**Kick-off: bench bioprinter with motorised XYZ stage and syringe pump**

University tissue labs want to print cells into a soft gel and watch the strand form. They order single machines from us, about three a year, and each lab adds its own optics. The machine must therefore accept parts on an M6, 25 mm grid.

**Samples.** Chambered slides of 75.5 x 25.5 mm (some 26 wide), 11 mm high and 30 g when filled. They have eight wells, four by two, each 11 x 10.5 mm, at pitches of 12.5 and 11.8 mm. We need a 6 mm square patch in the middle of every well. Resetting the slide by hand once is acceptable.

**Motion.** 10 mm/s level and 5 mm/s upright, in increments of 10 micrometres or finer. It must return to a spot within 0.05 mm from either side.

**Ink.** The labs use a 500 microlitre glass syringe: barrel 7.8 mm, bore 3.26, flange and button 20, rated 35 bar. Ink flows at about 2 bar. We need 150 microlitres per filling, increments of 50 nanolitres or less, and plunger speeds up to 1 mm/s. A blocked nozzle must not overload the glass.

**View.** The user watches the nozzle tip from below during printing, through a standard 4x RMS objective (160 mm type, focus 45 mm from its shoulder, 24 mm long).

**Place.** A 700 x 500 mm patch of bench, leads apart, and 450 mm of height. One person carries the machine without its power supply: 12 kg at most. It runs on 18 V and 30 W. Surfaces get wiped with 70% ethanol.

**Safety.** One action stops every drive, and nothing restarts by itself.

Our shop has welding, sheet metal, turning, milling, laser cutting, woodworking and several kinds of 3D printing. Outside suppliers do casting, moulding, plating, anodising, circuit boards and catalogue parts.

## Design

**Keeping the tip in view**

The microscope settles the layout. If the nozzle travels over a fixed slide, it leaves the field of a fixed objective, and the optics would have to travel with it. So I fix nozzle and objective on one vertical line and move the slide between them.

Two neighbouring wells need 12.5 + 6 = 18.5 mm of level travel. I take 25 mm, which leaves room for end switches and for centring errors. With the slide set 12.5 mm to one side, four wells are in reach; set 12.5 mm to the other side, the other four are. Reaching all eight at once would take 37.5 + 6 = 43.5 mm, and a longer X stage.

The objective forms its image 150 mm behind its shoulder, which would make a tall microscope. A 50 mm lens in the tube shortens that. The light meets the lens about 140 mm before its focus, and 1/(1/50 + 1/140) = 36.8 mm puts the image on a sensor near the foot of a 48 mm tube. The focus then lies 127 mm above the bench.

Y stands on the base, X on Y, and an angle bracket on X carries Z upright. The slide holder reaches forward from Z over the objective. A stop screw ends Z's fall 6.8 mm early, so the holder stays 1 mm above the objective. That leaves 18.2 mm of stroke. From nozzle on the well floor to the lower stop is 13.6 mm, and the well is 10.6 mm deep, so the tip clears the rim by 3 mm.

**One stage, built four times**

Friction can swallow microsteps, so I count full steps only. A belt on a 20-tooth pulley moves 40 mm a turn, or 0.2 mm a full step. A screw of 8 mm lead gives 40 micrometres. Both miss the target of 10. An M6 x 1 screw on a 200-step motor gives 5. On the syringe, whose bore has 8.35 mm² of area, that is 42 nanolitres. The same slide therefore serves X, Y, Z and pump, and three machines a year still give a run of twelve.

The thread also locks itself. Its slope is 1/(π x 5.35) = 0.06 against a friction of about 0.17, so Z needs no brake when power is cut.

Needed forces are small. Y pushes about 2.5 kg at 0.2 m/s² (0.5 N) plus up to 15 N of return spring. The pump meets 15 N at the plunger and 15 N of spring, the worst case at 30 N. I design for 40 N, which takes 40 x 0.001/(2π x 0.25) = 0.025 N m. A NEMA 17 motor of 0.4 N m at 1.7 A, held to 0.3 A, has about 0.07 N m at standstill. That also caps a stall near 112 N. Each screw runs in a bush between two thrust ball bearings, rated over 600 N static; stall plus 90 N of disc-spring preload is 202 N. The boss that holds them sees 112 x 6/(13 x 3.5²/6) = 25 MPa, well inside the 240 or so at which 6061-T6 yields.

The table rides on crossed rollers, preloaded by five set screws, because a plain slide needs clearance that would show as wander. With X at its left stop, Z's 0.95 kg hangs about 84 mm from Y's axis. Over guides 48 mm apart that adds only 16 N. An extension spring keeps 5 to 15 N on one flank of the bronze nut, so reversal shows no thread play. The nut's clamp floats until the screw has centred it, and is tightened last. A rubber damper and a helical coupling lie between motor and slide.

A Hall switch on each base sees a magnet near either end. There are no encoders.

**Ink, and a nozzle that may block**

The pump is 242 mm long with its motor. Stood upright on the frame it would reach 505 mm, over the limit, so it lies along the right top rail. A fine tube leads to a glass nozzle bent square, whose leg hangs parallel to Z and enters the wells straight.

A sprung pin pushes the plunger. At 15 N it opens a contact and cuts the drives: 15/8.35 = 1.8 MPa, or 18 bar in glass rated for 35. In normal flow 2 bar needs only 1.7 N plus friction.

The nozzle hangs from two slotted rails on hand-set collars. Two dowels and two pairs of magnets locate its holder, which comes off by hand. The lamp swings aside for loading.

**What each piece is made of**

The base is a 300 mm square aluminium plate, 12.7 thick, with the M6 grid. In steel it would weigh 8.5 kg in place of 2.9 and take the machine past 12 kg. The stages' bases, tables, plates and nut clamps are milled from 6061, as are the bracket and corner cubes, since guides, dowels and rails need true faces. The frame is slotted 6063 rail, cut to length, and the lead screws are turned in stainless steel.

At three machines a year no mould pays, so trays, holders, collars and pump blocks are printed in PETG. That asks for flat printing faces and layers that run round the clamped rails. PETG also creeps under screws, so steel sleeves carry the stage screws through the trays, and washers spread the load under most of the other large screws.

Four drivers, fuse, stop relay and logic supply share one circuit board, with a bought controller beside it. These stand on a sheet of glass-epoxy laminate on top of the bench supply, which saves the sheet's 156 mm of bench width. The stop switch, the overload contact or a loss of supply drops the relay, and only the start button pulls it in again. The leads of the X, Y and Z motors gather at the right rear post, climb it in a braided sleeve and hang in a loop to the boards. Each home lead runs round pegs in its tray, so a tug doesn't reach its plug.

**Building and servicing**

Each slide is finished on the bench, then joined to tray, coupling and motor. Y, X, bracket and Z go on in that order, each on two dowels. The frame's posts already stand on the base by then. The microscope, slide holder and top frame follow, then head, lamp and pump, the nozzle in its holder, and last the supply, boards and wiring. Stage screws are reached through slots in the tables, so a stage comes off whole once it is cleared of what it carries. The syringe lifts out upward.

**Check against the brief**

- Eight wells, one reset: to be tested. With the end switches at their estimated worst, 10.1 mm is left each side of the middle. With the holder's pocket 1 mm further back, the patch would need 5.9 + 3 + 1.05 = 9.95 in Y, and the 0.15 mm to spare is no more than a printed holder may be out. Where the pocket lies, the patch needs 5.9 + 3 + 0.05 = 8.95 in Y, which leaves 1.15, or 1.0 with a slide 26 wide. In X it needs 9.45. The slide's shift is judged by eye, within 0.65 mm.
- Slides up to 26 mm wide: met, the pocket is 26.5. Payload of 30 g: met, 0.3 N of the 40 designed for.
- Increments: met, with full steps of 5 micrometres and 42 nanolitres.
- Speeds: to be tested; 10 mm/s means 600 rpm. At 0.3 A, the limit set below for fingers, a motor has 0.07 N m, and at 1 m/s² its 110 g rotor alone would take 0.06. The controller therefore keeps to 0.2 m/s²: 0.01 for the rotor and 0.025 for the 40 N.
- Return within 0.05 mm: to be tested.
- 150 microlitres: met, 20.2 x 8.35 = 169 between the switches at their worst.
- Blocked nozzle: missed. The contact is set to cut the drives at 18 bar, which is to be tested, but if it sticks, a stalled motor can break the syringe. The block's wall behind the syringe's button, which carries the sprung pin, must therefore give way between 15 N and 3.5 x 8.35 = 29 N, the glass's 35 bar, and push no further. What holds it until then, and where it goes, has still to be worked out.
- View and RMS objective: met by calculation; sharpness to be tested.
- M6 grid: met, 12 x 12 holes at 25 mm in the base.
- Bench space: met, about 610 x 390 mm with the level head rail pushed fully left. Height: met, 372 with the nozzle post fully raised.
- Carried mass: met by estimate, 9.5 kg.
- Power: not shown. The current budget gives 18 V x 1.6 A = 29 W, too near 30 to pass on an estimate. The draw must be measured with all drives running; above 1.67 A, fewer may run at once. The controller and the camera draw up to 0.5 A each from the computer's USB instead.
- Stop without restart: to be tested; the relay circuit is only described so far, and its relay, stop switch and start button have still to be added to the model.
- Ethanol: to be tested on PETG under screws. The sheet under the boards is glass-epoxy laminate because MDF would have to stay dry, which wiping doesn't allow.

Some weak spots stay open, above all the risk to fingers. Lost steps go unseen until the next homing, so the controller must home X, Y and Z before every print, and the pump before every filling. Z can rise 4.6 mm past the point where the floor meets the nozzle, so only the program protects the glass; a stop screw in Z's end plate must end the rise there. If Z's home switch trips early, the tip clears the well rim by just 0.6 mm. The Z table passes the objective at 1.6 mm. At 0.6 A a finger caught there would meet 225 N, where laboratory equipment is usually held to 150, and to 50 on a square centimetre. All four motors are therefore set to 0.3 A: about 112 N, plus 15 of spring and, under Z, 4 of weight. At 50 on a square centimetre, 127 N needs 2.5 cm², more than a fingertip offers, and a well-greased thread pushes harder. A guard must therefore keep fingers out, and both limits must be checked with a force gauge as well. The long ink tube will make flow lag behind the plunger; the lag must be measured and allowed for in the program.

The model that follows has no yielding wall, guard or upper stop screw for Z yet. Next:

1. Design the yielding wall and test its release; this holds up the release of the model.
2. Design the guard and Z's upper stop; without them there is no release.
3. Test speeds, and the force and pressure on a finger, at 0.3 A; this holds it up too.

design.py (build123d, millimetres) builds the pieces and their assembly, and ends with product, the parts list, where each made piece names the folder of its shop programs. Its other words: bodies: what moves as one, the first standing still; joins: how the copies of a body hold; joints: a tree, each at 0 in the pose drawn; stops: copies that meet at the end of a range; couples: gears, screws, belts and cables; springs: their two ends; cables: drawn only; order: each copy with the way it comes from, and how far; show: about six seconds of the product at work; yearly: how many are made in a year; spec: the ratings, loads, sizes and flows of such a product; drives: what moves each axis; tools: tool points with their payload. Part 1 of 4:

FILE: design.py
"""Bench bioprinter: three screw stages move a chambered slide over an inverted microscope, and a fourth drives a syringe."""

import math

from build123d import *


# ---- Metric screws: pitch, tap drill, clearance hole, counterbore
THREAD = {2: 0.4, 2.5: 0.45, 3: 0.5, 4: 0.7, 5: 0.8, 6: 1}
CORE = {2: 1.6, 2.5: 2.05, 3: 2.5, 4: 3.3, 5: 4.2, 6: 5}
CLEAR = {2: 2.4, 2.5: 2.9, 3: 3.4, 4: 4.5, 5: 5.5, 6: 6.6}
COUNTERBORE = {2: 4.4, 2.5: 5, 3: 6, 4: 7.6, 6: 11}
INSERT_L, INSERT_D = {2: 4, 3: 4, 5: 6, 6: 8}, {2: 3, 3: 4, 5: 6.4, 6: 8}  # heat-set inserts: length and seat
WASHER_T, WASHER_SEAT, EDGE, LEAD_IN = 1.6, 12.4, 0.4, 0.3

# ---- Breadboard (metric optical grid: M6 at 25) and frame
BASE, BASE_T, BASE_R, PITCH, GRID = 300, 12.7, 3, 25, 12
POST_AT, POST_SINK = 125, 7  # counterbores under the posts
RAIL, RAIL_L, RAIL_TAP = 25, 225, 17
RAIL_SECTION = dict(size=RAIL, corner=2, mouth=7, lip=2.2, room=13, wall=2.3, floor=8, hole=CORE[6])
HEAD_RAIL, HEAD_RAIL_L = 20, 150
HEAD_SECTION = dict(size=HEAD_RAIL, corner=1, mouth=6.2, lip=1.8, room=11, wall=1.6, floor=6.1, hole=CORE[5])
CUBE_R, CUBE_WALL = 4, 3.5
TOP_AXIS = BASE_T + RAIL_L + RAIL / 2
FRAME_TOP = TOP_AXIS + RAIL / 2

# ---- Stage: x runs toward the motor, z up from the tray, the origin lies under the middle of the stage base
TRAVEL, LEAD, AXIS_Z = 25, 1, 10.5  # M6 x 1 lead screw
TABLE_L, TABLE_W, STAGE_H, TABLE_GAP = 101.6, 76.2, 20, 0.8
PLATE_T, PLATE_TOP, PLATE_TAP, RAIL_SCREW_TAP = 5, 16.7, 7, 5
PLATE_SCREWS = [(y, z) for y in (-34.5, 34.5) for z in (3.8, 13.7)]
TABLE_HOLES = ([(x * PITCH, y * PITCH) for x in (-1.5, 1.5) for y in (-1, 0, 1)]
               + [(x * PITCH, y * PITCH) for x in (-1, 0, 1) for y in (-0.5, 0.5)]
               + [(x * PITCH, y * PITCH) for x in (-0.5, 0.5) for y in (-1, 1)])
MOUNTS = [(-PITCH / 2, 0), (PITCH / 2, 0)]
ACCESS_W, ACCESS_RUN = 11, 3
PRELOAD_XS = [k * 12.7 for k in range(-2, 3)]
GUIDE_L, GUIDE_W, GUIDE_H, GUIDE_GAP, GUIDE_HOLE = 60, 5.5, 6, 1, 2.5  # crossed roller guide VR2-60
GUIDE_XS, GUIDE_Y, GUIDE_SINK = (-22.5, -7.5, 7.5, 22.5), 24, 2
ROLLER_D, ROLLERS, ROLLER_PITCH = 2, 11, 4
STAGE_BASE_L = TABLE_L - 2 * PLATE_T - TRAVEL
STAGE_BASE_W, BASE_SINK, LEDGE_Z, RIB_W, RIB_H = 2 * GUIDE_Y - GUIDE_GAP, 1, 4.5, 3, 3
GUIDE_Z = LEDGE_Z + GUIDE_H / 2
INNER_BACK, OUTER_BACK = GUIDE_Y - GUIDE_GAP / 2 - GUIDE_W, GUIDE_Y + GUIDE_GAP / 2 + GUIDE_W
SEAT_Z, CEILING_Z, PRELOAD_GAP = LEDGE_Z + GUIDE_H, 11, 0.5
CHANNEL_X, CHANNEL_W, CHANNEL_R = 3, 15, 4.5
BOSS_X, BOSS_W, BOSS_TOP = (27.8, 31.3), 13, 16.2
THRUST_BORE, THRUST_D, THRUST_W, RACE_T = 4, 9, 4, 1.2  # a thrust ball bearing F4-9M (static rating over 600 N) on each face of the boss
BUSH_D, BUSH_L, BUSH_PLAY = 6, 3, 0.02
DISC_SPRING, DISC_STACK = (4.2, 8, 0.3), 1.7  # four disc springs, 2.2 long when free, preload the bearings with 90 N
SHOULDER_X, STEP_X = BOSS_X[1] + THRUST_W, BOSS_X[0] - THRUST_W - DISC_STACK
LOCK_D, LOCK_WASHER_T, LOCK_NUT_T, LOCK_RUN_OUT = 3, 1, 2.4, 0.9  # the nut draws its washer against the journal's step, not against the balls
SCREW_D, SCREW_X, JOURNAL_D, RELIEF_D, RELIEF_L = 6, (18.2, 87), 3.99, 4.7, 2
THREAD_END_X, FLAT_X, FLAT_R = 75.5, (77, 83), 1.6
NUT_D, NUT_L, NUT_FLANGE_D, NUT_FLANGE_T, NUT_PLAY, NUT_HOLE = 9, 14, 10.5, 1.5, 0.03, 10
SPRING_XS, SPRING_Y, SPRING_Z = (-16.5, 42), 10.5, 7.5  # the return spring's pins in base and table; it keeps 5 to 15 N on one flank of the nut, and lies under the tips of the next stage's screws
SPRING_D, SPRING_WIRE, ANCHOR_D, ANCHOR_L, ANCHOR_NECK, ANCHOR_END = 4.5, 0.6, 3, 10, 2, 1.5  # grooved pins with a neck, DIN 1469
ANCHOR_DEPTH = SPRING_Z - ANCHOR_END + ANCHOR_L - CEILING_Z
EYE_SHIFT = (SPRING_D - 2 * SPRING_WIRE - ANCHOR_NECK) / 2  # how far an eye is drawn into its pin's neck
DOWEL_D, DOWEL_FIT, DOWEL_AT, DOWEL_DEPTH, DOWEL_SLOT, DOWEL_REACH = 3, 3.02, 21.5, 5, 4, 4.5  # two dowels, in a hole and a slot, square each axis to the one below
DOWELS, DOWEL_PILOT, DOWEL_PILOT_DEPTH = [(-DOWEL_AT, 0), (DOWEL_AT, 0)], 2.8, 5.6
SHORT_DOWEL_L, DOWEL_ROOM = 8, 3.6  # a short dowel on its seat's floor, and the depth of the slot that a printed piece has for it
STOP_AT, STOP_L = (17.5, LEDGE_Z), 16  # tapped hole for a stop screw in the nut plate
CLAMP_L, CLAMP_W, CLAMP_Z, CLAMP_R, SLIT_W, CLAMP_SCREW_Y = 10, 25, (2.8, 18.2), 1.5, 1, -8.5
CLAMP_SCREWS = [(8.5, AXIS_Z - 3.5), (8.5, AXIS_Z + 2.8)]
CLAMP_HOLE, CLAMP_HEAD_HOLE = 3.1, 5.2  # the clamp floats 0.3 each way on its screws until the lead screw has centred the nut
SMALL_SINK, CLAMP_SINK = 2.7, 3.2
HOME_AT, HOME_SIZE, HOME_SCREWS, SENSOR_Y, HOME_WIRE_Y = -25.5, (12, 28.6), [(0, -4), (0, 2.5)], -10, 10.5
MAGNET_D, MAGNET_T, MAGNET_SINK, MAGNET_SHORT, WIRE_SLOT = 3, 3, 2, 2.5, (11, 7, 2.5)  # at each stop a magnet stands 2.5 short of the sensor, which switches about 1.4 earlier
MAGNET_Z = CEILING_Z + MAGNET_SINK - MAGNET_T
PCB_T = 1.6

# ---- Motor tray, damper, coupling and motor (NEMA 17: M3 on a 31 square, pilot 22, shaft 5)
TRAY_T, TRAY_X, BAY_X, WALL_T, WALL_H, MOUNT_T, MOUNT_TOP, MOUNT_R = 11, (-36, 104), 65, 4, 15, 4.5, 31.5, 5
NOTCH_L, NOTCH_Z, PILOT_HOLE, SLIP = 3, (5, 11), 23, 0.2
GROOVE_X, GROOVE_Y, GROOVE_DEPTH, OUTLET_X, OUTLET_Z = -32, (7.5, 19.5), 9, (76, 86), (-7.5, -2)  # way for the home lead and for the motor screw's driver
PEG_BAY_X, PEG_XS, PEG_Y, PEG_D = 38, (47, 58, 69), 26.5, 3  # pegs that relieve the home lead
DRIVER_HOLE = 4.5  # at the groove's end; it shows in the pump shelf's front
TRAY_SLEEVE_D, SLEEVE_GRIP = 10, 0.1  # steel sleeves take the stage screws' force past the plastic
MOTOR, MOTOR_L, MOTOR_HOLES, MOTOR_PILOT, SHAFT_D, SHAFT_L, SHAFT_FLAT = 42.3, 48, 31, 22, 5, 20, 2
FRONT_CAP, REAR_CAP, ROTOR_D = 8, 9, 26
MOTOR_WAYS, MOTOR_WAY_PITCH = (1, 3, 4, 6), 2  # in the six-way JST PH socket one winding ends on ways 1 and 3, the other on 4 and 6; 2 and 5 are empty
DAMPER_T, DAMPER_SHEET, DAMPER_D = 6, 1.5, 36
MOTOR_X = TRAY_X[1] + DAMPER_T
COUPLING_X, COUPLING_D, COUPLING_L, COUPLING_SCREW, SHAFT_TURN = 76, 19, 25, 4, 160
HALF = MOTOR_HOLES / 2
MOTOR_CORNERS = [(x, y) for x in (-HALF, HALF) for y in (-HALF, HALF)]
EARS = [(HALF, HALF), (-HALF, -HALF)]

# ---- Angle bracket and slide holder
BRACKET_L, BRACKET_H, BRACKET_FOOT, BRACKET_BACK, BRACKET_R, BRACKET_RIB = 63, 76.2, 9, 12.7, 6, 25.4
WINDOW_AT, WINDOW_LEG, WINDOW_R = (19.5, 10.3), 30, 4.5
BRACKET_SCREW_X = TABLE_L / 2 - PITCH / 2
Z_HEIGHT, Z_TAP = 47, 12
HOLDER_T, HOLDER_Y, HOLDER_Z, LIP_L, LIP_T = 5, 2.5, (-9, 37), 9.3, 3
HOLDER_SCREWS = [(-PITCH / 2, PITCH), (-PITCH, PITCH / 2)]
HOLDER_SLEEVE_D, HOLDER_SLEEVE_GRIP, HOLDER_NIP = 8, 0.05, 0.2  # the screws' heads nip the plastic, which is drawn free, and then bear on the table through steel sleeves
HOLDER_SLEEVE_L = HOLDER_T - HOLDER_NIP
HOLDER_KEYWAY = (4.1, 3.1)  # a dowel in the table carries the holder in this slot and sets its height; the lip sets it level
SHELF_AT, SHELF_SIZE, SHELF_T = (-5.5, -62.5), (87, 44.4), 6
LIGHT_GAP = (56, 22)  # ledges carry the slide's long edges when it is shifted by 12.5 for the outer wells
LUG_W, LUG_T, LUG_H, LUG_SCREW_Z, LUG_LEAD_IN = 28, 6.5, 6, 2.3, 0.8
SLIDE_POCKET = 26.5  # takes chambered coverslips of 25.5 and ISO 8037 slides up to 26; the set screw pushes them against the rear lug
SLIDE, SLIDE_FLOOR, SLIDE_H, WELL, WELL_PITCH = (75.5, 25.5), 1.5, 11, (11, 10.5), (12.5, 11.8)  # 8-well chambered coverslip
SLIDE_PLAY = SLIDE_POCKET - SLIDE[1]
SHELF_TOP, SHELF_FRONT = HOLDER_Z[0] + SHELF_T, SHELF_AT[1] - SHELF_SIZE[1] / 2
SLIDE_AT = (SHELF_AT[0], SHELF_FRONT + LUG_T + SLIDE_PLAY + SLIDE[1] / 2)

# ---- Microscope
FOOT_AT, FOOT_SHIFT = (-3 * PITCH, -1.5 * PITCH), 2  # the foot stands forward in its slots, and the objective 1.6 clear of the Z table at Y's front stop
OPTIC = (FOOT_AT[0], FOOT_AT[1] - FOOT_SHIFT)
FOOT_PIN_Y, FOOT_GROOVE = 6, (6.6, 3.6)  # a pin in the breadboard, at the end of a groove in the sole, lets the foot slide forward only
FOOT_PIN_AT = (OPTIC[0], OPTIC[1] + FOOT_PIN_Y)
OBJECTIVE_H, OBJECTIVE_GAP, PARFOCAL = 24, 1, 45
FOOT_SIZE, FOOT_T, FOOT_R, FOOT_SLOT, PEDESTAL, PEDESTAL_H, PEDESTAL_BLEND = (89, 40), 3.6, 8, 16, 34, 6.4, 2.5
CAMERA, CAMERA_HOLES, CAMERA_Z, CAMERA_GAP, CAMERA_SINK = 24, 20, 9.7, 8.4, 4.8
TUBE_Z = CAMERA_Z + 2 * PCB_T + CAMERA_GAP
TUBE_D, TUBE_H, TUBE_FOOT, TUBE_FLARE, TUBE_BORE = 24, 48, 4, 17, 16
WEDGE, WEDGE_H, WEDGE_HOLE_Z = (15.5, 8, 6, 20), 43, 37
RMS_D, RMS_PITCH, RMS_L = 20.32, 0.706, 4.5  # RMS objective thread
THREAD_RING_D, THREAD_RING_L = 22, 5
LENS_D, LENS_T, LENS_R, LENS_Z, LENS_STOP = 12.7, 5, 27, 35.5, 11  # brings the focus in to 45 above the objective's shoulder
CAMERA_CORNERS = [(x * CAMERA_HOLES / 2, y * CAMERA_HOLES / 2) for x in (-1, 1) for y in (-1, 1)]

# ---- Print head
BRIDGE_Y, BRIDGE_Z, BRIDGE_X, CARRIER_X, POST_BOTTOM = -80.5, 278, -82.5, -42.5, 149.5
COLLAR, COLLAR_WALL, SADDLE_L, SADDLE_LEDGE, SADDLE_FLOOR = 30, 5, 31, 1.5, 4.6
POST_OFFSET = HEAD_RAIL + 0.5
SLOT_NUT_L, TONGUE_L, TONGUE_H = 12, 8, 1.6
TONGUE_AT = (SLOT_NUT_L + TONGUE_L) / 2 + SLIP
KNOB_D, KNOB_NECK, KNOB_HEX, KNOB_H, SLEEVE_OD, SLEEVE_L = 10.4, 12, 12.5, 22, 8, 11
WIDE_WASHER_D, WIDE_WASHER_T, WASHER_SKIN = 15, 1.2, 1  # ISO 7093 washers spread the carrier's screws; the front one lies in a pocket behind a skin
WIDE_WASHER_AT = WASHER_SKIN + SLIP
ARM_T, ARM_TAB, ARM_H, ARM_REACH, ARM_Z, ARM_SCREWS, ARM_SEAT = 10, 7, 41, 31, (10.5, 30.5), (5.5, 35.5), 3
ARM_WASHER_D, ARM_WASHER_T = 9, 0.8
STOP_SCREW_X = -92
NOZZLE_PLATE, NOZZLE_BLOCK, NOZZLE_BLEND, DIMPLE_Y = (20, 46, 8), (16, 19, 21.2), 1.5, -13
HOLD_D, HOLD_T, HOLD_PITCH, HOLD_Y = 4, 2, 21, 17  # two pairs of magnets hold the nozzle holder level along its arm, with about 7 N
HOLD_PIN_AT, HOLD_PIN_SEAT, HOLD_PIN_DEPTH = (6.5, 6), 3.05, 4.5  # two dowels, glued into its sole with the arm for a jig, locate it in the arm's reamed holes
# The nozzle is bent square: its leg hangs parallel to Z on the optical axis, while holder and bridge stand in front of the light's path
NOZZLE_SHANK, NOZZLE_LEG, NOZZLE_BEND, FERRULE_L = 17, 43, 3, 4
NOZZLE_GLASS, NOZZLE_TIP, NOZZLE_GRIP = (1, 0.58), (0.4, 0.14), 6  # outside and bore, as drawn tube and at the tip; the length in the ferrule
HOLDER_MAGNETS = [(0, DIMPLE_Y + k * HOLD_PITCH) for k in (0, 1)]
HOLDER_PINS = [(k * HOLD_PIN_AT[0], DIMPLE_Y + k * HOLD_PIN_AT[1]) for k in (-1, 1)]
MOUNTED = Plane((-ARM_T, HOLD_Y, sum(ARM_Z) / 2), x_dir=(0, 0, 1), z_dir=(-1, 0, 0)).location
ARM_MAGNETS, ARM_PINS = ([tuple((MOUNTED * Pos(x, y)).position)[1:] for x, y in spots] for spots in (HOLDER_MAGNETS, HOLDER_PINS))
UNION, UNION_Z, PARK_AT, PARK_TURN = 10, 6.8, (142.5, 9.5), -11.5

# ---- Lamp
RISER_X, RISER_SIZE, RISER_H, RISER_LIP = -92.5, (40, 35), 35, 5
RISER_SCREW_X, RISER_SEAT = 13.5, 7.6
LAMP_ARM_X, LAMP_ARM_W, LAMP_ARM_T, LAMP_SLOT, LAMP_X, LAMP_HOLE, LAMP_TURN = (-40, 155), 35, 5, (-28, 104), 137, 7, -22
SINK, SINK_H, RESISTOR_X, RESISTOR_Y = 9, 12, 31, 9
DIFFUSER_T, DIFFUSER_R, DIFFUSER_TOP, DIFFUSER_UNDER, DIFFUSER_LAP = 0.5, 6.5, 23, 69, 8
DIFFUSER_W = 28  # its rear edge passes beside the carrier
TAPE_T, TAPE_W = 0.2, 20
TIE_R, TIE_T, TIE_W, TIE_HEAD = 5, 1, 2.5, 4.5

# ---- Syringe pump, in its stage's coordinates
PUMP_Y, PUMP_WEB, PUMP_SADDLE_X, PUMP_SADDLE_H, PUMP_SADDLE_R = -19.2, 2, (-68, 40), 14, 5
WING_X, WING_W, PUMP_RISER_W, PUMP_RISER_H, YOKE_H, YOKE_BAR = (-39.3, 30.7), 125, 23, 22, 15.3, (-13.8, 12.2)
WING_Y = WING_W / 2 - PUMP_RISER_W / 2
PUMP_BOLT_XS, PUMP_BOLT_SINK = (-27, 23), 10
SYRINGE_Z, FLANGE_X, BUTTON_X, DISC_D, DISC_T = 34.3, 2.2, 37.5, 20, 3
BARREL_D, BARREL_L, BARREL_BORE, BORE_L, ROD_SLOT = 7.8, 76, 3.26, 72, 4.4  # 500 microlitre gastight syringe
EMPTY_GAP = 0.3  # the stroke ends where the syringe is empty: at the front stop the plunger is this far from the bore's end
EMPTY_BUTTON = BUTTON_X - TRAVEL / 2 - FLANGE_X - EMPTY_GAP
PLUNGER_L = BORE_L + EMPTY_BUTTON
YOKE_NOTCH, YOKE_R, SET_SCREW_Z = (10, 20), 5, 33.3
TICK_AT, TICK_PITCH, TICKS = 12, 6, 11  # 50 microlitres each
YOKE_SCREWS = [(y, SET_SCREW_Z) for y in (-7.5, 7.5)]
FLANGE_PLAY, BALL_PLUNGER_L = 0.3, 8  # two ball plungers keep the flange on the wall that takes the thrust
PUSHER_X, PUSHER_SEAT = (29, 50.8), 7
# The button is pushed through a sprung pin that stands firm up to 9 N and cuts the drives at 15 N: 18 bar, in a syringe rated 35
OVERLOAD_Z, OVERLOAD_L, OVERLOAD_PIN, OVERLOAD_STROKE = 31, 25, (2.7, 1.7), 2
PUSHER_SCREWS = [(1.5 * PITCH, y) for y in (-PITCH, PITCH)]
# The pump's spring runs from the motor's mount to the plunger block. It pulls the way the plunger pushes back, so the nut never leaves its flank
PUMP_SPRING_XS, PUMP_SPRING_Y, SPRING_WAY, CORBEL_W = (96.5, 38), 15.5, 6, 7
PUMP_SPRING_Z, PUMP_ANCHOR_DEPTH = STAGE_H + SPRING_WAY / 2, ANCHOR_L - ANCHOR_END - SPRING_WAY / 2
ANCHOR_SEAT = 3.1  # its pins stand in printed pieces, which a press fit would craze: they are set in drilled holes with epoxy

# ---- Bench supply and boards
SUPPLY_AT, SUPPLY_SIZE, SUPPLY_FEET, BEZEL_T = (351, -164), (110, 252, 156), 8, 21
SUPPLY_POSTS, SUPPLY_POST_Z, SUPPLY_POST_L = (-6, 14, 34), 19.5, 21
VENT_FIELDS, VENT_PITCH, VENT_ROWS = ((34.5, 3), (101, 5)), 8.3, range(35, 132, 24)
SHEET_AT, SHEET_SIZE, SHEET_T, SHEET_R = (334, -25), (156, 300), 3, 1
SHEET_Z = SUPPLY_FEET + SUPPLY_SIZE[2]
DRIVER_AT, DRIVER_SIZE, DRIVER_R, BOARD_TRAY_H, BOARD_TRAY_WALL = (327, -35.5), (110, 165), 3, 7.4, 2
DRIVER_SCREWS = [(x, y) for x in (-50, 50) for y in (-77, 0, 77)]
DRIVER_PROPS = [(-42, -45.5), (-42, 29), (21, -68), (21, -45.5), (21, 4.5), (44, 38), (-12, 41), (0, 71)]
DRIVER_YS, MOTOR_SOCKET_X, HOME_SOCKET_X, LAMP_SOCKET = (-58, -33, -8, 17), -41, 21.5, (44, 30)
INLET_PINS, CONTROL_SOCKETS, CONTROL_PITCHES, OVERLOAD_SOCKET = [(-9, 71), (9, 71)], [(7.5, -76), (34.5, -76)], (2.5, 2), (44.5, 46.5)
CONTROLLER_AT, SPARE_AT = (346.5, -147.5), (324, 82.5)
PIN, HEADER_Z, JUMPER_H = 2.54, (6, 14.5), 14
HEADER_Y, END_HEADER_XS, END_HEADER_Y = 9.5 * PIN, (-17 * PIN, -18 * PIN), -PIN  # Arduino Mega and Giga header pattern
DIGITAL_STRIPS = [(-10.5 * PIN, 8), (-1.5 * PIN, 8), (8.1 * PIN, 10)]  # middle and ways: D21 to D14, D0 to D7, D8 to SCL
ANALOG_STRIPS = [(-12.5 * PIN, 8), (-3.5 * PIN, 8), (5.5 * PIN, 8)]
# Jumper plugs (x, y, ways): step and direction on D21 to D14; enable, homes, lamp and running on D1 to D7; ground on the end header's GND
JUMPER_AT = [(DIGITAL_STRIPS[0][0], -HEADER_Y, 8), (DIGITAL_STRIPS[1][0] + PIN / 2, -HEADER_Y, 7), (END_HEADER_XS[0], END_HEADER_Y + 8.5 * PIN, 1)]
USB, USB_DEPTH = (8.3, 2.4), 6  # USB-C nose

# ---- Places: each stage as it stands, and its table's distance from mid travel
AXES = ("Y", "X", "Z", "pump")
POSE = (1.3, 2.8, 1.4, 3)
STACK_X, STACK_Y = PITCH / 2, PITCH
STACK_DOWELS = [(STACK_X, STACK_Y + x) for x, _ in DOWELS]
X_TOP = BASE_T + 2 * (TRAY_T + STAGE_H)
BRACKET_AT = (STACK_X + POSE[1] - TABLE_L / 2, STACK_Y + POSE[0], X_TOP)
STAGES = [
    Plane((STACK_X, STACK_Y, BASE_T + TRAY_T), x_dir=(0, 1, 0), z_dir=(0, 0, 1)).location,
    Plane((STACK_X, BRACKET_AT[1], X_TOP - STAGE_H), x_dir=(1, 0, 0), z_dir=(0, 0, 1)).location,
    Plane((BRACKET_AT[0] - TRAY_T, BRACKET_AT[1], X_TOP + Z_HEIGHT), x_dir=(0, 0, 1), z_dir=(-1, 0, 0)).location,
    Plane((POST_AT, PUMP_Y, FRAME_TOP + PUMP_WEB + TRAY_T), x_dir=(0, 1, 0), z_dir=(0, 0, 1)).location,
]
TABLES = [stage * Pos(pose, 0, 0) for stage, pose in zip(STAGES, POSE)]
SOCKET_TURN = (90, 0, 180, 90)
HOLDER_AT = (BRACKET_AT[0] - TRAY_T - STAGE_H, BRACKET_AT[1], X_TOP + Z_HEIGHT + POSE[2])
# A stop screw ends Z's fall while the slide holder is still above the objective; Z's home magnet takes the seat that suits it
Z_LOST = round(BASE_T + TUBE_Z + TUBE_H + OBJECTIVE_H + OBJECTIVE_GAP - (X_TOP + Z_HEIGHT + HOLDER_Z[0] - TRAVEL / 2), 2)
LOST = (0, 0, Z_LOST, 0)
HOME_MAGNET_X, LIMIT_MAGNET_X = (HOME_AT + end * (TRAVEL / 2 + MAGNET_SHORT) for end in (1, -1))
MAGNET_SEATS = [(x, SENSOR_Y) for x in (HOME_MAGNET_X, HOME_MAGNET_X - Z_LOST, LIMIT_MAGNET_X)]

CUT = Mode.SUBTRACT
LOW = (Align.CENTER, Align.CENTER, Align.MIN)


# ---- Features that many pieces share
def span(size, middle=0):
    return middle - size / 2, middle + size / 2


def pad(x, y, z, r=0, mode=Mode.ADD):
    """A pad or pocket between the given limits, its upright corners rounded by r."""
    with BuildSketch(Plane.XY.offset(z[0])) as outline:
        with Locations((sum(x) / 2, sum(y) / 2)):
            RectangleRounded(x[1] - x[0], abs(y[1] - y[0]), r) if r else Rectangle(x[1] - x[0], abs(y[1] - y[0]))
    extrude(outline.sketch, z[1] - z[0], mode=mode)


def rounds(plane, spots, d, length, mode=Mode.ADD):
    """Round bosses on a plane, or holes with mode CUT; a negative length runs against the plane's normal."""
    with BuildSketch(plane) as circles:
        with Locations(*spots):
            Circle(d / 2)
    extrude(circles.sketch, length, dir=plane.z_dir, mode=mode)


def holes(plane, spots, d, depth):
    rounds(plane, spots, d, depth, CUT)


def tapped(plane, spots, size, depth):
    """Blind tapped holes, drilled three pitches deeper than the thread."""
    holes(plane, spots, size, depth)
    holes(plane, spots, CORE[size], depth + math.copysign(3 * THREAD[size], depth))


def counterbored(plane, spots, size, sink, depth):
    holes(plane, spots, CLEAR[size], depth)
    holes(plane, spots, COUNTERBORE[size], math.copysign(sink, depth))


def slots(plane, spots, length, width, depth, turn=0):
    with BuildSketch(plane) as outline:
        with Locations(*spots):
            SlotOverall(length, width, rotation=turn)
    extrude(outline.sketch, depth, dir=plane.z_dir, mode=CUT)


def dowel_hole(plane, at):
    holes(plane, [at], DOWEL_FIT, -DOWEL_DEPTH)
    holes(plane, [at], DOWEL_PILOT, -DOWEL_PILOT_DEPTH)


def dowel_seats(plane, hole, slot):
    """A reamed hole, and a slot that points at it along the plane's y."""
    dowel_hole(plane, hole)
    slots(plane, [slot], DOWEL_SLOT, DOWEL_FIT, -DOWEL_DEPTH, 90)


def row(ways, pitch=PIN):
    return [pitch * (k - (ways - 1) / 2) for k in range(ways)]


def cradle(x, z, d, top):
    """An open, round-bottomed seat along x for something of diameter d whose axis lies at height z."""
    holes(Plane.YZ.offset(x[0]), [(0, z)], d, x[1] - x[0])
    pad(x, span(d), (z, top), mode=CUT)


def turned(profile, mode=Mode.ADD):
    """Revolves the points (radius, z) about z."""
    with BuildSketch(Plane.XZ) as section:
        Polygon(*profile, align=None)
    revolve(section.sketch, Axis.Z, mode=mode)


def hexagon(z, across, height, mode=Mode.ADD):
    with BuildSketch(Plane.XY.offset(z)) as outline:
        RegularPolygon(across / 2, 6, major_radius=False)
    extrude(outline.sketch, height, mode=mode)


def round_edges(part, d):
    return part.edges().filter_by(GeomType.CIRCLE).filter_by(lambda e: abs(2 * e.radius - d) < 0.001)


# ---- Base and frame
def make_breadboard():
    with BuildPart() as part:
        with BuildSketch():
            RectangleRounded(BASE, BASE, BASE_R)
        extrude(amount=BASE_T)
        chamfer(part.edges().group_by(Axis.Z)[-1] + part.edges().group_by(Axis.Z)[0], EDGE)
        with GridLocations(PITCH, PITCH, GRID, GRID):
            Hole(6 / 2)
        counterbored(Plane.XY, [(x, y) for x in (-POST_AT, POST_AT) for y in (-POST_AT, POST_AT)], 6, POST_SINK, BASE_T)
        top = Plane.XY.offset(BASE_T)
        dowel_seats(top, *STACK_DOWELS)
        dowel_hole(top, FOOT_PIN_AT)
    return part.part


def slotted_section(size, corner, mouth, lip, room, wall, floor, hole):
    """A square extrusion with a T-slot in each face."""
    face = size / 2
    root = room / 2 - (floor - lip - wall)
    side = [(mouth / 2, face), (mouth / 2, face - lip), (room / 2, face - lip), (room / 2, face - lip - wall), (root, face - floor)]
    with BuildSketch() as section:
        RectangleRounded(size, size, corner)
        with PolarLocations(0, 4):
            Polygon(*reversed(side), *[(-x, y) for x, y in side], align=None, mode=CUT)
        Circle(hole / 2, mode=CUT)
    return section.sketch


def make_frame_rail():
    with BuildPart() as part:
        extrude(slotted_section(**RAIL_SECTION), RAIL_L)
        holes(Plane.XY, [(0, 0)], 6, RAIL_TAP)
        holes(Plane.XY.offset(RAIL_L), [(0, 0)], 6, -RAIL_TAP)
    return part.part


def make_head_rail():
    with BuildPart() as part:
        extrude(slotted_section(**HEAD_SECTION), HEAD_RAIL_L)
    return part.part


def make_corner_cube():
    with BuildPart() as part:
        Box(RAIL, RAIL, RAIL)
        fillet(part.edges().filter_by(lambda e: min(e.center()) > -1), CUBE_R)
        for face in (Plane.XY, Plane.YZ, Plane.ZX):
            counterbored(face.offset(RAIL / 2), [(0, 0)], 6, RAIL - CUBE_WALL, -RAIL)
    return part.part


# ---- Stage
def make_stage_base():
    with BuildPart() as part:
        with BuildSketch(Plane.XY.offset(-BASE_SINK)):
            Rectangle(STAGE_BASE_L, STAGE_BASE_W)
        extrude(amount=BASE_SINK + LEDGE_Z)
        ledge = Plane.XY.offset(LEDGE_Z)
        with BuildSketch(ledge):
            with GridLocations(0, 2 * INNER_BACK - RIB_W, 1, 2):
                Rectangle(STAGE_BASE_L, RIB_W)
        extrude(amount=RIB_H)
        pad(BOSS_X, span(BOSS_W), (LEDGE_Z, BOSS_TOP))
        holes(Plane.YZ.offset(BOSS_X[0]), [(0, AXIS_Z)], BUSH_D, BOSS_X[1] - BOSS_X[0])
        chamfer(round_edges(part, BUSH_D).sort_by(Axis.X)[-1], LEAD_IN)
        through = -LEDGE_Z - BASE_SINK
        holes(ledge, MOUNTS, CLEAR[6], through)
        holes(ledge, [(x, side * (INNER_BACK + GUIDE_HOLE)) for x in GUIDE_XS for side in (-1, 1)], 2, through)
        holes(ledge, [(HOME_AT + x, y) for x, y in HOME_SCREWS], 2, through)
        holes(ledge, DOWELS, DOWEL_D, through)
        holes(ledge, [(SPRING_XS[0], SPRING_Y)], ANCHOR_D, through)
        pad(span(WIRE_SLOT[0], HOME_AT), span(WIRE_SLOT[1], HOME_WIRE_Y), (-BASE_SINK, LEDGE_Z), WIRE_SLOT[2], CUT)
    return part.part


def make_stage_table():
    with BuildPart() as part:
        with BuildSketch(Plane.XY.offset(TABLE_GAP)):
            Rectangle(TABLE_L, TABLE_W)
        extrude(amount=STAGE_H - TABLE_GAP)
        chamfer(part.edges().group_by(Axis.Z)[-1], EDGE)
        pad(span(TABLE_L), (-OUTER_BACK - PRELOAD_GAP, OUTER_BACK), (0, SEAT_Z), mode=CUT)
        pad(span(TABLE_L), span(2 * GUIDE_Y), (0, CEILING_Z), mode=CUT)
        pad((CHANNEL_X, TABLE_L), span(CHANNEL_W), (0, PLATE_TOP), CHANNEL_R, CUT)
        for end in (-1, 1):
            pad(span(PLATE_T, end * (TABLE_L - PLATE_T) / 2), span(TABLE_W), (0, PLATE_TOP), mode=CUT)
            tapped(Plane.YZ.offset(end * (TABLE_L / 2 - PLATE_T)), PLATE_SCREWS, 2.5, -end * PLATE_TAP)
        top = Plane.XY.offset(STAGE_H)
        holes(top, TABLE_HOLES, 6, -STAGE_H)
        slots(top, [(x - ACCESS_RUN / 2, y) for x, y in MOUNTS], ACCESS_W + ACCESS_RUN, ACCESS_W, -STAGE_H)
        tapped(Plane.XY.offset(SEAT_Z), [(x, side * (OUTER_BACK - GUIDE_HOLE)) for x in GUIDE_XS for side in (-1, 1)], 2, RAIL_SCREW_TAP)
        holes(Plane.XZ.offset(TABLE_W / 2), [(x, GUIDE_Z) for x in PRELOAD_XS], 3, OUTER_BACK - TABLE_W / 2)
        holes(Plane.XY.offset(CEILING_Z), MAGNET_SEATS, MAGNET_D + 0.1, MAGNET_SINK)
        holes(Plane.XY.offset(CEILING_Z), [(SPRING_XS[1], SPRING_Y)], ANCHOR_D, ANCHOR_DEPTH)
        dowel_seats(top, (0, -DOWEL_AT), (0, DOWEL_AT))
    return part.part


def plate_blank():
    """The plate that closes either end of a table; its inner face lies at x = 0."""
    with BuildSketch(Plane.YZ) as outline:
        with Locations((0, (TABLE_GAP + PLATE_TOP) / 2)):
            Rectangle(TABLE_W, PLATE_TOP - TABLE_GAP)
    extrude(outline.sketch, PLATE_T)
    counterbored(Plane.YZ.offset(PLATE_T), PLATE_SCREWS, 2.5, SMALL_SINK, -PLATE_T)


def make_end_plate():
    with BuildPart() as part:
        plate_blank()
    return part.part


def make_nut_plate():
    with BuildPart() as part:
        plate_blank()
        holes(Plane.YZ, [(0, AXIS_Z)], NUT_HOLE, PLATE_T)
        holes(Plane.YZ, CLAMP_SCREWS, 2.5, PLATE_T)
        holes(Plane.YZ, [STOP_AT], 4, PLATE_T)
    return part.part


def make_nut_clamp():
    with BuildPart() as part:
        with BuildSketch(Plane.YZ):
            with Locations((0, sum(CLAMP_Z) / 2)):
                RectangleRounded(CLAMP_W, CLAMP_Z[1] - CLAMP_Z[0], CLAMP_R)
        extrude(amount=CLAMP_L)
        holes(Plane.YZ, [(0, AXIS_Z)], NUT_D, CLAMP_L)
        chamfer(round_edges(part, NUT_D).sort_by(Axis.X)[-1], LEAD_IN)
        holes(Plane.YZ, CLAMP_SCREWS, CLAMP_HOLE, CLAMP_L)
        holes(Plane.YZ.offset(CLAMP_L), CLAMP_SCREWS, CLAMP_HEAD_HOLE, -SMALL_SINK)
        screw = [(CLAMP_L / 2, CLAMP_SCREW_Y)]
        counterbored(Plane.XY.offset(CLAMP_Z[1]), screw, 3, CLAMP_SINK, AXIS_Z - CLAMP_Z[1])
        holes(Plane.XY.offset(CLAMP_Z[0]), screw, 3, AXIS_Z - CLAMP_Z[0])
        pad((0, CLAMP_L), (-CLAMP_W / 2, 0), span(SLIT_W, AXIS_Z), mode=CUT)
    return part.part


def make_lead_screw():
    """Along z, with the stage's x for z: M3 lock thread, journal, relief, M6 x 1 thread, coupling journal."""
    (start, end), lock, journal, crest, relief = SCREW_X, LOCK_D / 2, JOURNAL_D / 2, SCREW_D / 2, RELIEF_D / 2
    flank = crest - relief
    with BuildPart() as part:
        turned([(0, start), (lock - LEAD_IN, start), (lock, start + LEAD_IN), (lock, STEP_X), (journal, STEP_X), (journal, SHOULDER_X), (relief, SHOULDER_X),
                (relief, SHOULDER_X + RELIEF_L), (crest, SHOULDER_X + RELIEF_L + flank), (crest, THREAD_END_X - flank), (relief, THREAD_END_X),
                (journal, THREAD_END_X), (journal, end - LEAD_IN), (journal - LEAD_IN, end), (0, end)])
        pad((FLAT_R, crest), span(SCREW_D), FLAT_X, mode=CUT)
    return part.part


def make_lead_nut():
    """The flange's outer face lies at z = 0."""
    body, flange = (NUT_D - NUT_PLAY) / 2, NUT_FLANGE_D / 2
    with BuildPart() as part:
        turned([(SCREW_D / 2, 0), (flange, 0), (flange, NUT_FLANGE_T), (body, NUT_FLANGE_T), (body, NUT_L - 0.5), (body - 0.5, NUT_L), (SCREW_D / 2, NUT_L)])
    return part.part


def make_home_board():
    with BuildPart() as part:
        with BuildSketch():
            Rectangle(*HOME_SIZE)
        extrude(amount=PCB_T)
        holes(Plane.XY, HOME_SCREWS, 2.2, PCB_T)
    return part.part


def tray_features(start):
    """The floor under a stage, the walls of the coupling bay and the motor's mount."""
    mount = TRAY_X[1] - MOUNT_T
    with BuildSketch(Plane.YZ.offset(mount)) as face:
        with Locations((0, (MOUNT_TOP - TRAY_T) / 2)):
            Rectangle(TABLE_W, MOUNT_TOP + TRAY_T)
        fillet(face.vertices().group_by(Axis.Y)[-1], MOUNT_R)
        with Locations((0, AXIS_Z)):
            Circle(PILOT_HOLE / 2, mode=CUT)
            with Locations(*MOTOR_CORNERS):
                Circle(CLEAR[3] / 2, mode=CUT)
    extrude(face.sketch, MOUNT_T)
    pad((start, mount), span(TABLE_W), (-TRAY_T, 0))
    for side in (-1, 1):
        pad((BAY_X, mount), span(WALL_T, side * (TABLE_W - WALL_T) / 2), (0, WALL_H))
    pad((BAY_X, BAY_X + NOTCH_L), span(TABLE_W), NOTCH_Z, mode=CUT)
    pad((start, STAGE_BASE_L / 2), span(STAGE_BASE_W + 2 * SLIP), (-BASE_SINK, 0), mode=CUT)
    pad((GROOVE_X, mount), GROOVE_Y, (-GROOVE_DEPTH, 0), mode=CUT)
    holes(Plane.YZ.offset(start), [(HALF, AXIS_Z - HALF)], DRIVER_HOLE, GROOVE_X - start)
    pad((PEG_BAY_X, OUTLET_X[1]), (GROOVE_Y[1], 2 * PEG_Y - GROOVE_Y[1]), (-GROOVE_DEPTH, 0), mode=CUT)
    rounds(Plane.XY.offset(-GROOVE_DEPTH), [(x, PEG_Y) for x in PEG_XS], PEG_D, GROOVE_DEPTH)
    pad(OUTLET_X, (PEG_Y + PEG_D, TABLE_W / 2), OUTLET_Z, mode=CUT)
    holes(Plane.XY, MOUNTS, TRAY_SLEEVE_D - SLEEVE_GRIP, -TRAY_T)
    holes(Plane.XY, DOWELS, CLEAR[3], -TRAY_T)


def make_motor_tray():
    with BuildPart() as part:
        tray_features(TRAY_X[0])
    return part.part


def make_angle_bracket():
    slope = BRACKET_L - BRACKET_BACK
    with BuildPart() as part:
        with BuildSketch(Plane.XZ) as angle:
            Polygon((0, 0), (BRACKET_L, 0), (BRACKET_L, BRACKET_FOOT), (BRACKET_BACK, BRACKET_FOOT), (BRACKET_BACK, BRACKET_H), (0, BRACKET_H), align=None)
            fillet(angle.vertices().sort_by_distance((BRACKET_BACK, BRACKET_FOOT))[0], BRACKET_R)
        extrude(amount=TABLE_W / 2, both=True)
        with BuildSketch(Plane.XZ) as rib:
            Polygon((0, BRACKET_FOOT), (BRACKET_L, BRACKET_FOOT), (BRACKET_BACK, BRACKET_FOOT + slope), (BRACKET_BACK, BRACKET_H), (0, BRACKET_H), align=None)
            fillet(rib.vertices().sort_by_distance((BRACKET_BACK, BRACKET_FOOT + slope))[0], BRACKET_R)
        extrude(amount=BRACKET_RIB / 2, both=True)
        with BuildSketch(Plane.XZ) as window:
            with Locations(WINDOW_AT):
                Polygon((0, 0), (WINDOW_LEG, 0), (0, WINDOW_LEG), align=None)
            fillet(window.vertices(), WINDOW_R)
        extrude(amount=BRACKET_RIB / 2, both=True, mode=CUT)
        holes(Plane.XY, [(BRACKET_SCREW_X, y) for y in (-PITCH, PITCH)], CLEAR[6], BRACKET_FOOT)
        holes(Plane.XY, [(TABLE_L / 2, side * DOWEL_AT) for side in (-1, 1)], DOWEL_D, BRACKET_FOOT)
        tapped(Plane.YZ, [(0, Z_HEIGHT + x) for x, _ in MOUNTS], 6, Z_TAP)
        dowel_seats(Plane.YZ.reverse(), (0, DOWEL_AT - Z_HEIGHT), (0, -DOWEL_AT - Z_HEIGHT))
    return part.part


def make_slide_holder():
    """The origin lies in the middle of the Z table's face."""
    x, y = SLIDE_AT
    edge, (front, back) = -TABLE_W / 2, span(SHELF_SIZE[1], SHELF_AT[1])
    with BuildPart() as part:
        pad(span(SHELF_SIZE[0], x), (front, back), (HOLDER_Z[0], SHELF_TOP))
        pad(span(LIGHT_GAP[0], x), span(LIGHT_GAP[1], y), (HOLDER_Z[0], SHELF_TOP), 2, CUT)
        pad((-HOLDER_T, 0), (edge, HOLDER_Y), HOLDER_Z)
        pad((-HOLDER_T, LIP_L), (edge - LIP_T, edge), HOLDER_Z)
        pad(span(LUG_W, x), (front, front + LUG_T), (SHELF_TOP, SHELF_TOP + LUG_H))
        pad(span(LUG_W, x), (y + SLIDE[1] / 2, back), (SHELF_TOP, SHELF_TOP + LUG_H))
        lug_tops = part.edges().filter_by(Axis.X).filter_by_position(Axis.Z, SHELF_TOP + 1, SHELF_TOP + LUG_H + 1)
        chamfer(lug_tops.filter_by_position(Axis.Y, front + 1, back - 2), LUG_LEAD_IN)
        holes(Plane.YZ, HOLDER_SCREWS, HOLDER_SLEEVE_D - HOLDER_SLEEVE_GRIP, -HOLDER_T)
        holes(Plane.YZ, [(-PITCH / 2, 0)], CLEAR[6], -HOLDER_T)
        slots(Plane.YZ, [(-DOWEL_AT, 0)], *HOLDER_KEYWAY, -DOWEL_ROOM)
        insert_holes(Plane.XZ.offset(-front), [(x, SHELF_TOP + LUG_SCREW_Z)], 3, -LUG_T)
    return part.part


def insert_holes(plane, spots, size, depth):
    """Seats for heat-set inserts, with the screw's way running on to depth."""
    holes(plane, spots, INSERT_D[size], math.copysign(INSERT_L[size], depth))
    holes(plane, spots, size + 0.3, depth)


# ---- Microscope
def make_camera_foot():
    with BuildPart() as part:
        with BuildSketch():
            RectangleRounded(*FOOT_SIZE, FOOT_R)
            with GridLocations(3 * PITCH, 0, 2, 1):
                SlotOverall(FOOT_SLOT, CLEAR[6], rotation=90, mode=CUT)
        extrude(amount=FOOT_T)
        pad(span(PEDESTAL), span(PEDESTAL), (FOOT_T, PEDESTAL_H), 1)
        fillet(part.edges(Select.LAST).group_by(Axis.Z)[0], PEDESTAL_BLEND)
        rounds(Plane.XY.offset(PEDESTAL_H), CAMERA_CORNERS, 5, CAMERA_Z - PEDESTAL_H)
        pad(span(13), (-FOOT_SIZE[1] / 2, 0), (FOOT_T + 0.4, PEDESTAL_H), mode=CUT)
        counterbored(Plane.XY, CAMERA_CORNERS, 2, CAMERA_SINK, CAMERA_Z)
        slots(Plane.XY, [(0, FOOT_PIN_Y + (FOOT_GROOVE[0] - DOWEL_D) / 2)], *FOOT_GROOVE, DOWEL_ROOM, 90)
    return part.part

def make_optical_tube():
    reach, nose, root, heel = WEDGE
    with BuildPart() as part:
        pad(span(CAMERA + 1), span(CAMERA + 1), (0, TUBE_FOOT), 2.5)
        with BuildSketch(Plane.XY.offset(TUBE_FOOT)):
            RectangleRounded(CAMERA + 1, CAMERA + 1, 2.5)
        with BuildSketch(Plane.XY.offset(TUBE_FLARE)):
            RectangleRounded(TUBE_D - 1, TUBE_D - 1, TUBE_D / 2 - 1)
        loft()
        Cylinder(TUBE_D / 2, TUBE_H, align=LOW)
        with BuildSketch(Plane.XY.offset(TUBE_FOOT)):
            Polygon((root, -heel / 2), (reach, -nose / 2), (reach, nose / 2), (root, heel / 2), align=None, rotation=225)
        extrude(amount=WEDGE_H - TUBE_FOOT)
        bore, stop, cell = TUBE_BORE / 2, LENS_STOP / 2, LENS_D / 2 + SLIP
        turned([(0, 0), (bore, 0), (bore, LENS_Z - 6), (stop, LENS_Z - 2), (stop, LENS_Z), (cell, LENS_Z), (cell, TUBE_H), (0, TUBE_H)], CUT)
        holes(Plane.XY.offset(TUBE_H), [(0, 0)], THREAD_RING_D + SLIP, -THREAD_RING_L)
        insert_holes(Plane.XY, CAMERA_CORNERS, 2, 5)
        corner = Vector(-1, -1, 0).normalized()
        holes(Plane(corner * reach, x_dir=(0, 0, 1), z_dir=corner), [(WEDGE_HOLE_Z, 0)], CLEAR[3], -4)
        with BuildSketch(Plane.XY.offset(WEDGE_H)):
            with Locations(corner * (reach - 2.8)):
                Rectangle(2.6, 5.8, rotation=45)
        extrude(amount=WEDGE_HOLE_Z - WEDGE_H - 3, mode=CUT)
    return part.part


def make_thread_ring():
    with BuildPart() as part:
        turned([(RMS_D / 2, 0), (THREAD_RING_D / 2, 0), (THREAD_RING_D / 2, THREAD_RING_L), (RMS_D / 2, THREAD_RING_L)])
    return part.part


# ---- Print head
def make_saddle():
    """The origin lies on the frame rail's axis, under the bridge."""
    bridge = BRIDGE_Z - TOP_AXIS
    with BuildPart() as part:
        pad(span(COLLAR), span(SADDLE_L), (0, bridge + COLLAR / 2))
        pad(span(COLLAR), (-SADDLE_L / 2 - SADDLE_LEDGE, SADDLE_L / 2), (-RAIL / 2 - SADDLE_FLOOR, bridge - HEAD_RAIL / 2))
        pad(span(RAIL + 0.5), span(2 * SADDLE_L), (-RAIL / 2, RAIL / 2 + 0.4), mode=CUT)
        pad(span(COLLAR), span(HEAD_RAIL + 2 * SLIP), (bridge - HEAD_RAIL / 2 - 0.4, bridge + HEAD_RAIL / 2), mode=CUT)
        for end in (-1, 1):  # tongues in the rails' slots, either side of the nuts
            pad(span(RAIL_SECTION["mouth"] - 2 * SLIP), span(TONGUE_L, end * TONGUE_AT), (-RAIL / 2, TONGUE_H - RAIL / 2))
            pad(span(TONGUE_L, end * TONGUE_AT), span(HEAD_SECTION["mouth"] - 2 * SLIP), (bridge + HEAD_RAIL / 2 - TONGUE_H, bridge + HEAD_RAIL / 2))
        holes(Plane.XY.offset(bridge + COLLAR / 2), [(0, 0)], CLEAR[5], -COLLAR_WALL)
        holes(Plane.XY.offset(-RAIL / 2), [(0, 0)], CLEAR[6], -SADDLE_FLOOR)
    return part.part


def make_knob():
    with BuildPart() as part:
        with BuildSketch(Plane.XY.offset(KNOB_NECK)):
            RegularPolygon(KNOB_HEX / 2, 6, rotation=20)
        extrude(amount=KNOB_H - KNOB_NECK)
        Cylinder(KNOB_D / 2, KNOB_NECK, align=LOW)
        insert_holes(Plane.XY, [(0, 0)], 5, 8)
    return part.part


def wedge_tongues(wall, taper):
    """Two tapered tongues along a wall's x, either side of the nut. The screw draws them into the rail's slot until their roots fill its mouth."""
    root = HEAD_SECTION["mouth"] / 2
    for end in (-1, 1):
        with BuildSketch(Plane(wall.origin + wall.x_dir * end * TONGUE_AT, x_dir=wall.y_dir, z_dir=wall.x_dir)) as section:
            Polygon((-root, 0), (root, 0), (root - taper, TONGUE_H), (taper - root, TONGUE_H), align=None)
        extrude(section.sketch, TONGUE_L / 2, both=True)


def make_carrier():
    """The origin lies on the bridge's axis, behind the post."""
    front, seat_d = -POST_OFFSET - COLLAR / 2, WIDE_WASHER_D + 2 * SLIP
    face, back = Plane.XZ.offset(-front), Plane.XZ.offset(-COLLAR / 2)
    with BuildPart() as part:
        pad(span(COLLAR), (front, COLLAR / 2), span(COLLAR))
        pad(span(COLLAR), (-POST_OFFSET + HEAD_RAIL / 2, HEAD_RAIL / 2), span(HEAD_RAIL + 0.5), mode=CUT)
        pad(span(HEAD_RAIL + 0.5), (front + COLLAR_WALL, -HEAD_RAIL / 2), span(COLLAR), mode=CUT)
        wedge_tongues(back.offset(COLLAR_WALL), TONGUE_H)  # these lie level in the printer, so their flanks stand at 45 degrees
        wedge_tongues(Plane((0, front + COLLAR_WALL, 0), x_dir=(0, 0, 1), z_dir=(0, 1, 0)), SLIP)
        holes(face, [(0, 0)], CLEAR[5], -COLLAR_WALL)
        holes(face, [(0, 0)], SLEEVE_OD + 2 * SLIP, -WASHER_SKIN)
        slots(face.offset(-WASHER_SKIN), [(0, -COLLAR / 2)], COLLAR + seat_d, seat_d, -WIDE_WASHER_T - SLIP, 90)  # the washer's pocket, open below
        holes(back, [(0, 0)], CLEAR[5], COLLAR_WALL)
        holes(back, [(0, 0)], seat_d, WIDE_WASHER_T)
    return part.part


def make_nozzle_arm():
    """The origin lies at the foot of the post's left face."""
    with BuildPart() as part:
        pad((-ARM_TAB, 0), span(HEAD_RAIL), (0, ARM_H))
        pad((-ARM_T, 0), span(HEAD_RAIL), (0, ARM_Z[1]))
        pad((-ARM_T, 0), (0, ARM_REACH), ARM_Z)
        screws = [(0, z) for z in ARM_SCREWS]
        holes(Plane.YZ, screws, CLEAR[4], -ARM_SEAT)
        holes(Plane.YZ.offset(-ARM_SEAT), screws, ARM_WASHER_D + SLIP, ARM_SEAT - ARM_T)
        holes(Plane.YZ.offset(-ARM_T), ARM_MAGNETS, HOLD_D + 2 * SLIP, HOLD_T)
        holes(Plane.YZ.offset(-ARM_T), ARM_PINS, DOWEL_FIT, ARM_T)  # under the tape
    return part.part


def make_nozzle_holder():
    (width, length, thick), (block_w, block_l, block_h) = NOZZLE_PLATE, NOZZLE_BLOCK
    block = (length / 2 - block_l, length / 2)
    with BuildPart() as part:
        pad(span(width), span(length), (0, thick), 1.5)
        pad(span(block_w), block, (thick, block_h), 1)
        with BuildSketch(Plane.XZ.offset(-sum(block) / 2)):
            with Locations((0, thick + NOZZLE_BLEND / 2)):
                Rectangle(block_w + 2 * NOZZLE_BLEND, NOZZLE_BLEND)
            with Locations(*[(side * (block_w / 2 + NOZZLE_BLEND), thick + NOZZLE_BLEND) for side in (-1, 1)]):
                Circle(NOZZLE_BLEND, mode=CUT)
        extrude(amount=block_l / 2 - 1, both=True)
        pad(span(UNION + 2 * SLIP), block, (UNION_Z, UNION_Z + UNION + 2 * SLIP), mode=CUT)
        insert_holes(Plane.XY.offset(block_h), [(0, sum(block) / 2)], 3, -5)
        holes(Plane.XY.offset(thick), [(0, DIMPLE_Y)], 5, -0.6)
        holes(Plane.XY, HOLDER_MAGNETS, HOLD_D + 2 * SLIP, HOLD_T)
        holes(Plane.XY, HOLDER_PINS, HOLD_PIN_SEAT, HOLD_PIN_DEPTH)
    return part.part


# ---- Lamp
def make_lamp_riser():
    with BuildPart() as part:
        with BuildSketch(Plane.YZ):
            with Locations((0, (RISER_H - RISER_LIP) / 2)):
                Rectangle(RISER_SIZE[1], RISER_H + RISER_LIP)
            with Locations((0, -RISER_LIP / 2)):
                Rectangle(RAIL + 2 * SLIP, RISER_LIP, mode=CUT)
        extrude(amount=RISER_SIZE[0] / 2, both=True)
        top = Plane.XY.offset(RISER_H)
        insert_holes(top, [(0, 0)], 6, -12)
        holes(top, [(RISER_SCREW_X, 0)], CLEAR[6], -RISER_H)
        slots(top, [(RISER_SCREW_X + WASHER_SEAT / 2, 0)], 2 * WASHER_SEAT, WASHER_SEAT, RISER_SEAT - RISER_H)
    return part.part


def make_lamp_arm():
    with BuildPart() as part:
        pad(LAMP_ARM_X, span(LAMP_ARM_W), (0, LAMP_ARM_T))
        slots(Plane.XY, [(sum(LAMP_SLOT) / 2, 0)], LAMP_SLOT[1] - LAMP_SLOT[0] + CLEAR[6], CLEAR[6], LAMP_ARM_T)
        holes(Plane.XY, [(LAMP_X, 0)], LAMP_HOLE, LAMP_ARM_T)
        pad((LAMP_X - 16, LAMP_X), span(3.4), (LAMP_ARM_T - 2, LAMP_ARM_T), mode=CUT)  # way for the lamp's wires
    return part.part


def make_diffuser():
    """A milky strip that curls round the arm's tip."""
    outer = DIFFUSER_R + DIFFUSER_T
    with BuildPart() as part:
        with BuildSketch(Plane.XZ):
            with Locations((0, -DIFFUSER_R)):
                Circle(outer)
                Circle(DIFFUSER_R, mode=CUT)
                Rectangle(outer, 2 * outer, align=(Align.MAX, Align.CENTER), mode=CUT)
            Rectangle(DIFFUSER_TOP, DIFFUSER_T, align=(Align.MAX, Align.MIN))
            with Locations((0, -2 * DIFFUSER_R)):
                Rectangle(DIFFUSER_UNDER, DIFFUSER_T, align=(Align.MAX, Align.MAX))
        extrude(amount=DIFFUSER_W / 2, both=True)
    return part.part


# ---- Syringe pump
def pump_holes(sides):
    return [(x, side * WING_Y) for x in PUMP_BOLT_XS for side in sides]


def make_pump_saddle():
    top = -TRAY_T
    with BuildPart() as part:
        pad(PUMP_SADDLE_X, span(TABLE_W), (top - PUMP_SADDLE_H, top), PUMP_SADDLE_R)
        pad(PUMP_SADDLE_X, span(RAIL + 2 * SLIP), (top - PUMP_SADDLE_H, top - PUMP_WEB), mode=CUT)
        holes(Plane.XY.offset(top), MOUNTS, TRAY_SLEEVE_D + 2 * SLIP, -PUMP_WEB)
        slots(Plane.YZ.offset(PUMP_SADDLE_X[0]), [(y, top - PUMP_SADDLE_H / 2) for y in (-31, 25, 31)], 7, 3, 5, 90)
    return part.part


def make_pump_shelf():
    mount, nose = TRAY_X[1] - MOUNT_T, PUMP_SPRING_XS[0] - CORBEL_W / 2
    with BuildPart() as part:
        pad(WING_X, span(WING_W), (-TRAY_T, 0))
        tray_features(WING_X[0])
        with BuildSketch(Plane.XZ.offset(-PUMP_SPRING_Y)):  # a corbel for the spring's pin
            Polygon((mount, STAGE_H), (nose, STAGE_H), (nose, STAGE_H - CORBEL_W), (mount, STAGE_H - CORBEL_W - mount + nose), align=None)
        extrude(amount=CORBEL_W / 2, both=True)
        holes(Plane.XY.offset(STAGE_H), [(PUMP_SPRING_XS[0], PUMP_SPRING_Y)], ANCHOR_SEAT, -PUMP_ANCHOR_DEPTH)
        insert_holes(Plane.XY.offset(-TRAY_T), pump_holes((-1, 1)), 6, TRAY_T)
        with Locations(*[(x, y, INSERT_L[6] - TRAY_T) for x, y in pump_holes((-1, 1))]):
            Cone(INSERT_D[6] / 2, 6 / 2, 1.5, align=LOW, mode=CUT)  # the seats' roofs print without support
    return part.part


def make_pump_riser():
    with BuildPart() as part:
        pad(WING_X, span(PUMP_RISER_W), (0, PUMP_RISER_H))
        holes(Plane.XY, pump_holes((0,)), CLEAR[6], PUMP_RISER_H)
    return part.part


def make_barrel_yoke():
    top = PUMP_RISER_H + YOKE_H
    height, notch = (PUMP_RISER_H, top), YOKE_BAR[0] + YOKE_NOTCH[0]
    with BuildPart() as part:
        pad(YOKE_BAR, span(WING_W), height)
        for side in (-1, 1):
            pad(WING_X, span(PUMP_RISER_W, side * WING_Y), height)
        fillet(part.edges().filter_by(Axis.Z).filter_by_position(Axis.X, YOKE_BAR[0] - 1, YOKE_BAR[0] + 1).filter_by_position(Axis.Y, -WING_Y, WING_Y), YOKE_R)
        holes(Plane.XY.offset(top), pump_holes((-1, 1)), CLEAR[6], -YOKE_H)
        holes(Plane.XY.offset(top), pump_holes((-1, 1)), WASHER_SEAT, -PUMP_BOLT_SINK)
        holes(Plane.XY.offset(top), [(sum(PUMP_BOLT_XS) / 2, side * WING_Y) for side in (-1, 1)], CLEAR[6], -3)
        pad((YOKE_BAR[0], notch), span(YOKE_NOTCH[1]), (SYRINGE_Z - BARREL_D / 2, top), mode=CUT)
        cradle((notch, FLANGE_X), SYRINGE_Z, BARREL_D + 2 * SLIP, top)
        cradle((FLANGE_X - DISC_T / 2, FLANGE_X + DISC_T / 2 + FLANGE_PLAY), SYRINGE_Z, DISC_D + 2 * SLIP, top)
        cradle((FLANGE_X, YOKE_BAR[1]), SYRINGE_Z, ROD_SLOT, top)
        insert_holes(Plane.YZ.offset(YOKE_BAR[1]), YOKE_SCREWS, 3, FLANGE_X - YOKE_BAR[1])
    return part.part


def make_plunger_block():
    top = PUMP_RISER_H + YOKE_H
    with BuildPart() as part:
        pad(PUSHER_X, span(TABLE_W), (STAGE_H, top))
        holes(Plane.XY.offset(top), PUSHER_SCREWS, CLEAR[6], STAGE_H - top)
        holes(Plane.XY.offset(top), PUSHER_SCREWS, WASHER_SEAT, STAGE_H + PUSHER_SEAT - top)
        cradle((BUTTON_X - DISC_T / 2, BUTTON_X + DISC_T / 2 + OVERLOAD_STROKE), SYRINGE_Z, DISC_D + 2 * SLIP, top)
        cradle((PUSHER_X[0], BUTTON_X), SYRINGE_Z, ROD_SLOT, top)
        insert_holes(Plane.YZ.offset(PUSHER_X[1]), [(0, OVERLOAD_Z)], 6, BUTTON_X - PUSHER_X[1])
        pad((PUMP_SPRING_XS[1] - SPRING_WAY / 2, PUSHER_X[1]), span(SPRING_WAY, PUMP_SPRING_Y), (STAGE_H, STAGE_H + SPRING_WAY), mode=CUT)  # the spring's way
        holes(Plane.XY.offset(STAGE_H + SPRING_WAY), [(PUMP_SPRING_XS[1], PUMP_SPRING_Y)], ANCHOR_SEAT, PUMP_ANCHOR_DEPTH)
    return part.part


# ---- Boards
def make_board_sheet():
    with BuildPart() as part:
        with BuildSketch():
            RectangleRounded(*SHEET_SIZE, SHEET_R)
        extrude(amount=SHEET_T)
    return part.part


def make_board_tray():
    width, length = DRIVER_SIZE
    with BuildPart() as part:
        pad(span(width), span(length), (0, BOARD_TRAY_H), DRIVER_R)
        pad(span(width - 2 * BOARD_TRAY_WALL), span(length - 2 * BOARD_TRAY_WALL), (BOARD_TRAY_WALL, BOARD_TRAY_H), 1, CUT)
        rounds(Plane.XY, DRIVER_SCREWS, 9, BOARD_TRAY_H)
        rounds(Plane.XY, DRIVER_PROPS, 5, BOARD_TRAY_H)
        insert_holes(Plane.XY.offset(BOARD_TRAY_H), DRIVER_SCREWS, 3, -5.5)
    return part.part


def make_driver_board():
    with BuildPart() as part:
        with BuildSketch():
            RectangleRounded(*DRIVER_SIZE, DRIVER_R)
        extrude(amount=PCB_T)
        holes(Plane.XY, DRIVER_SCREWS, 3.2, PCB_T)
    return part.part
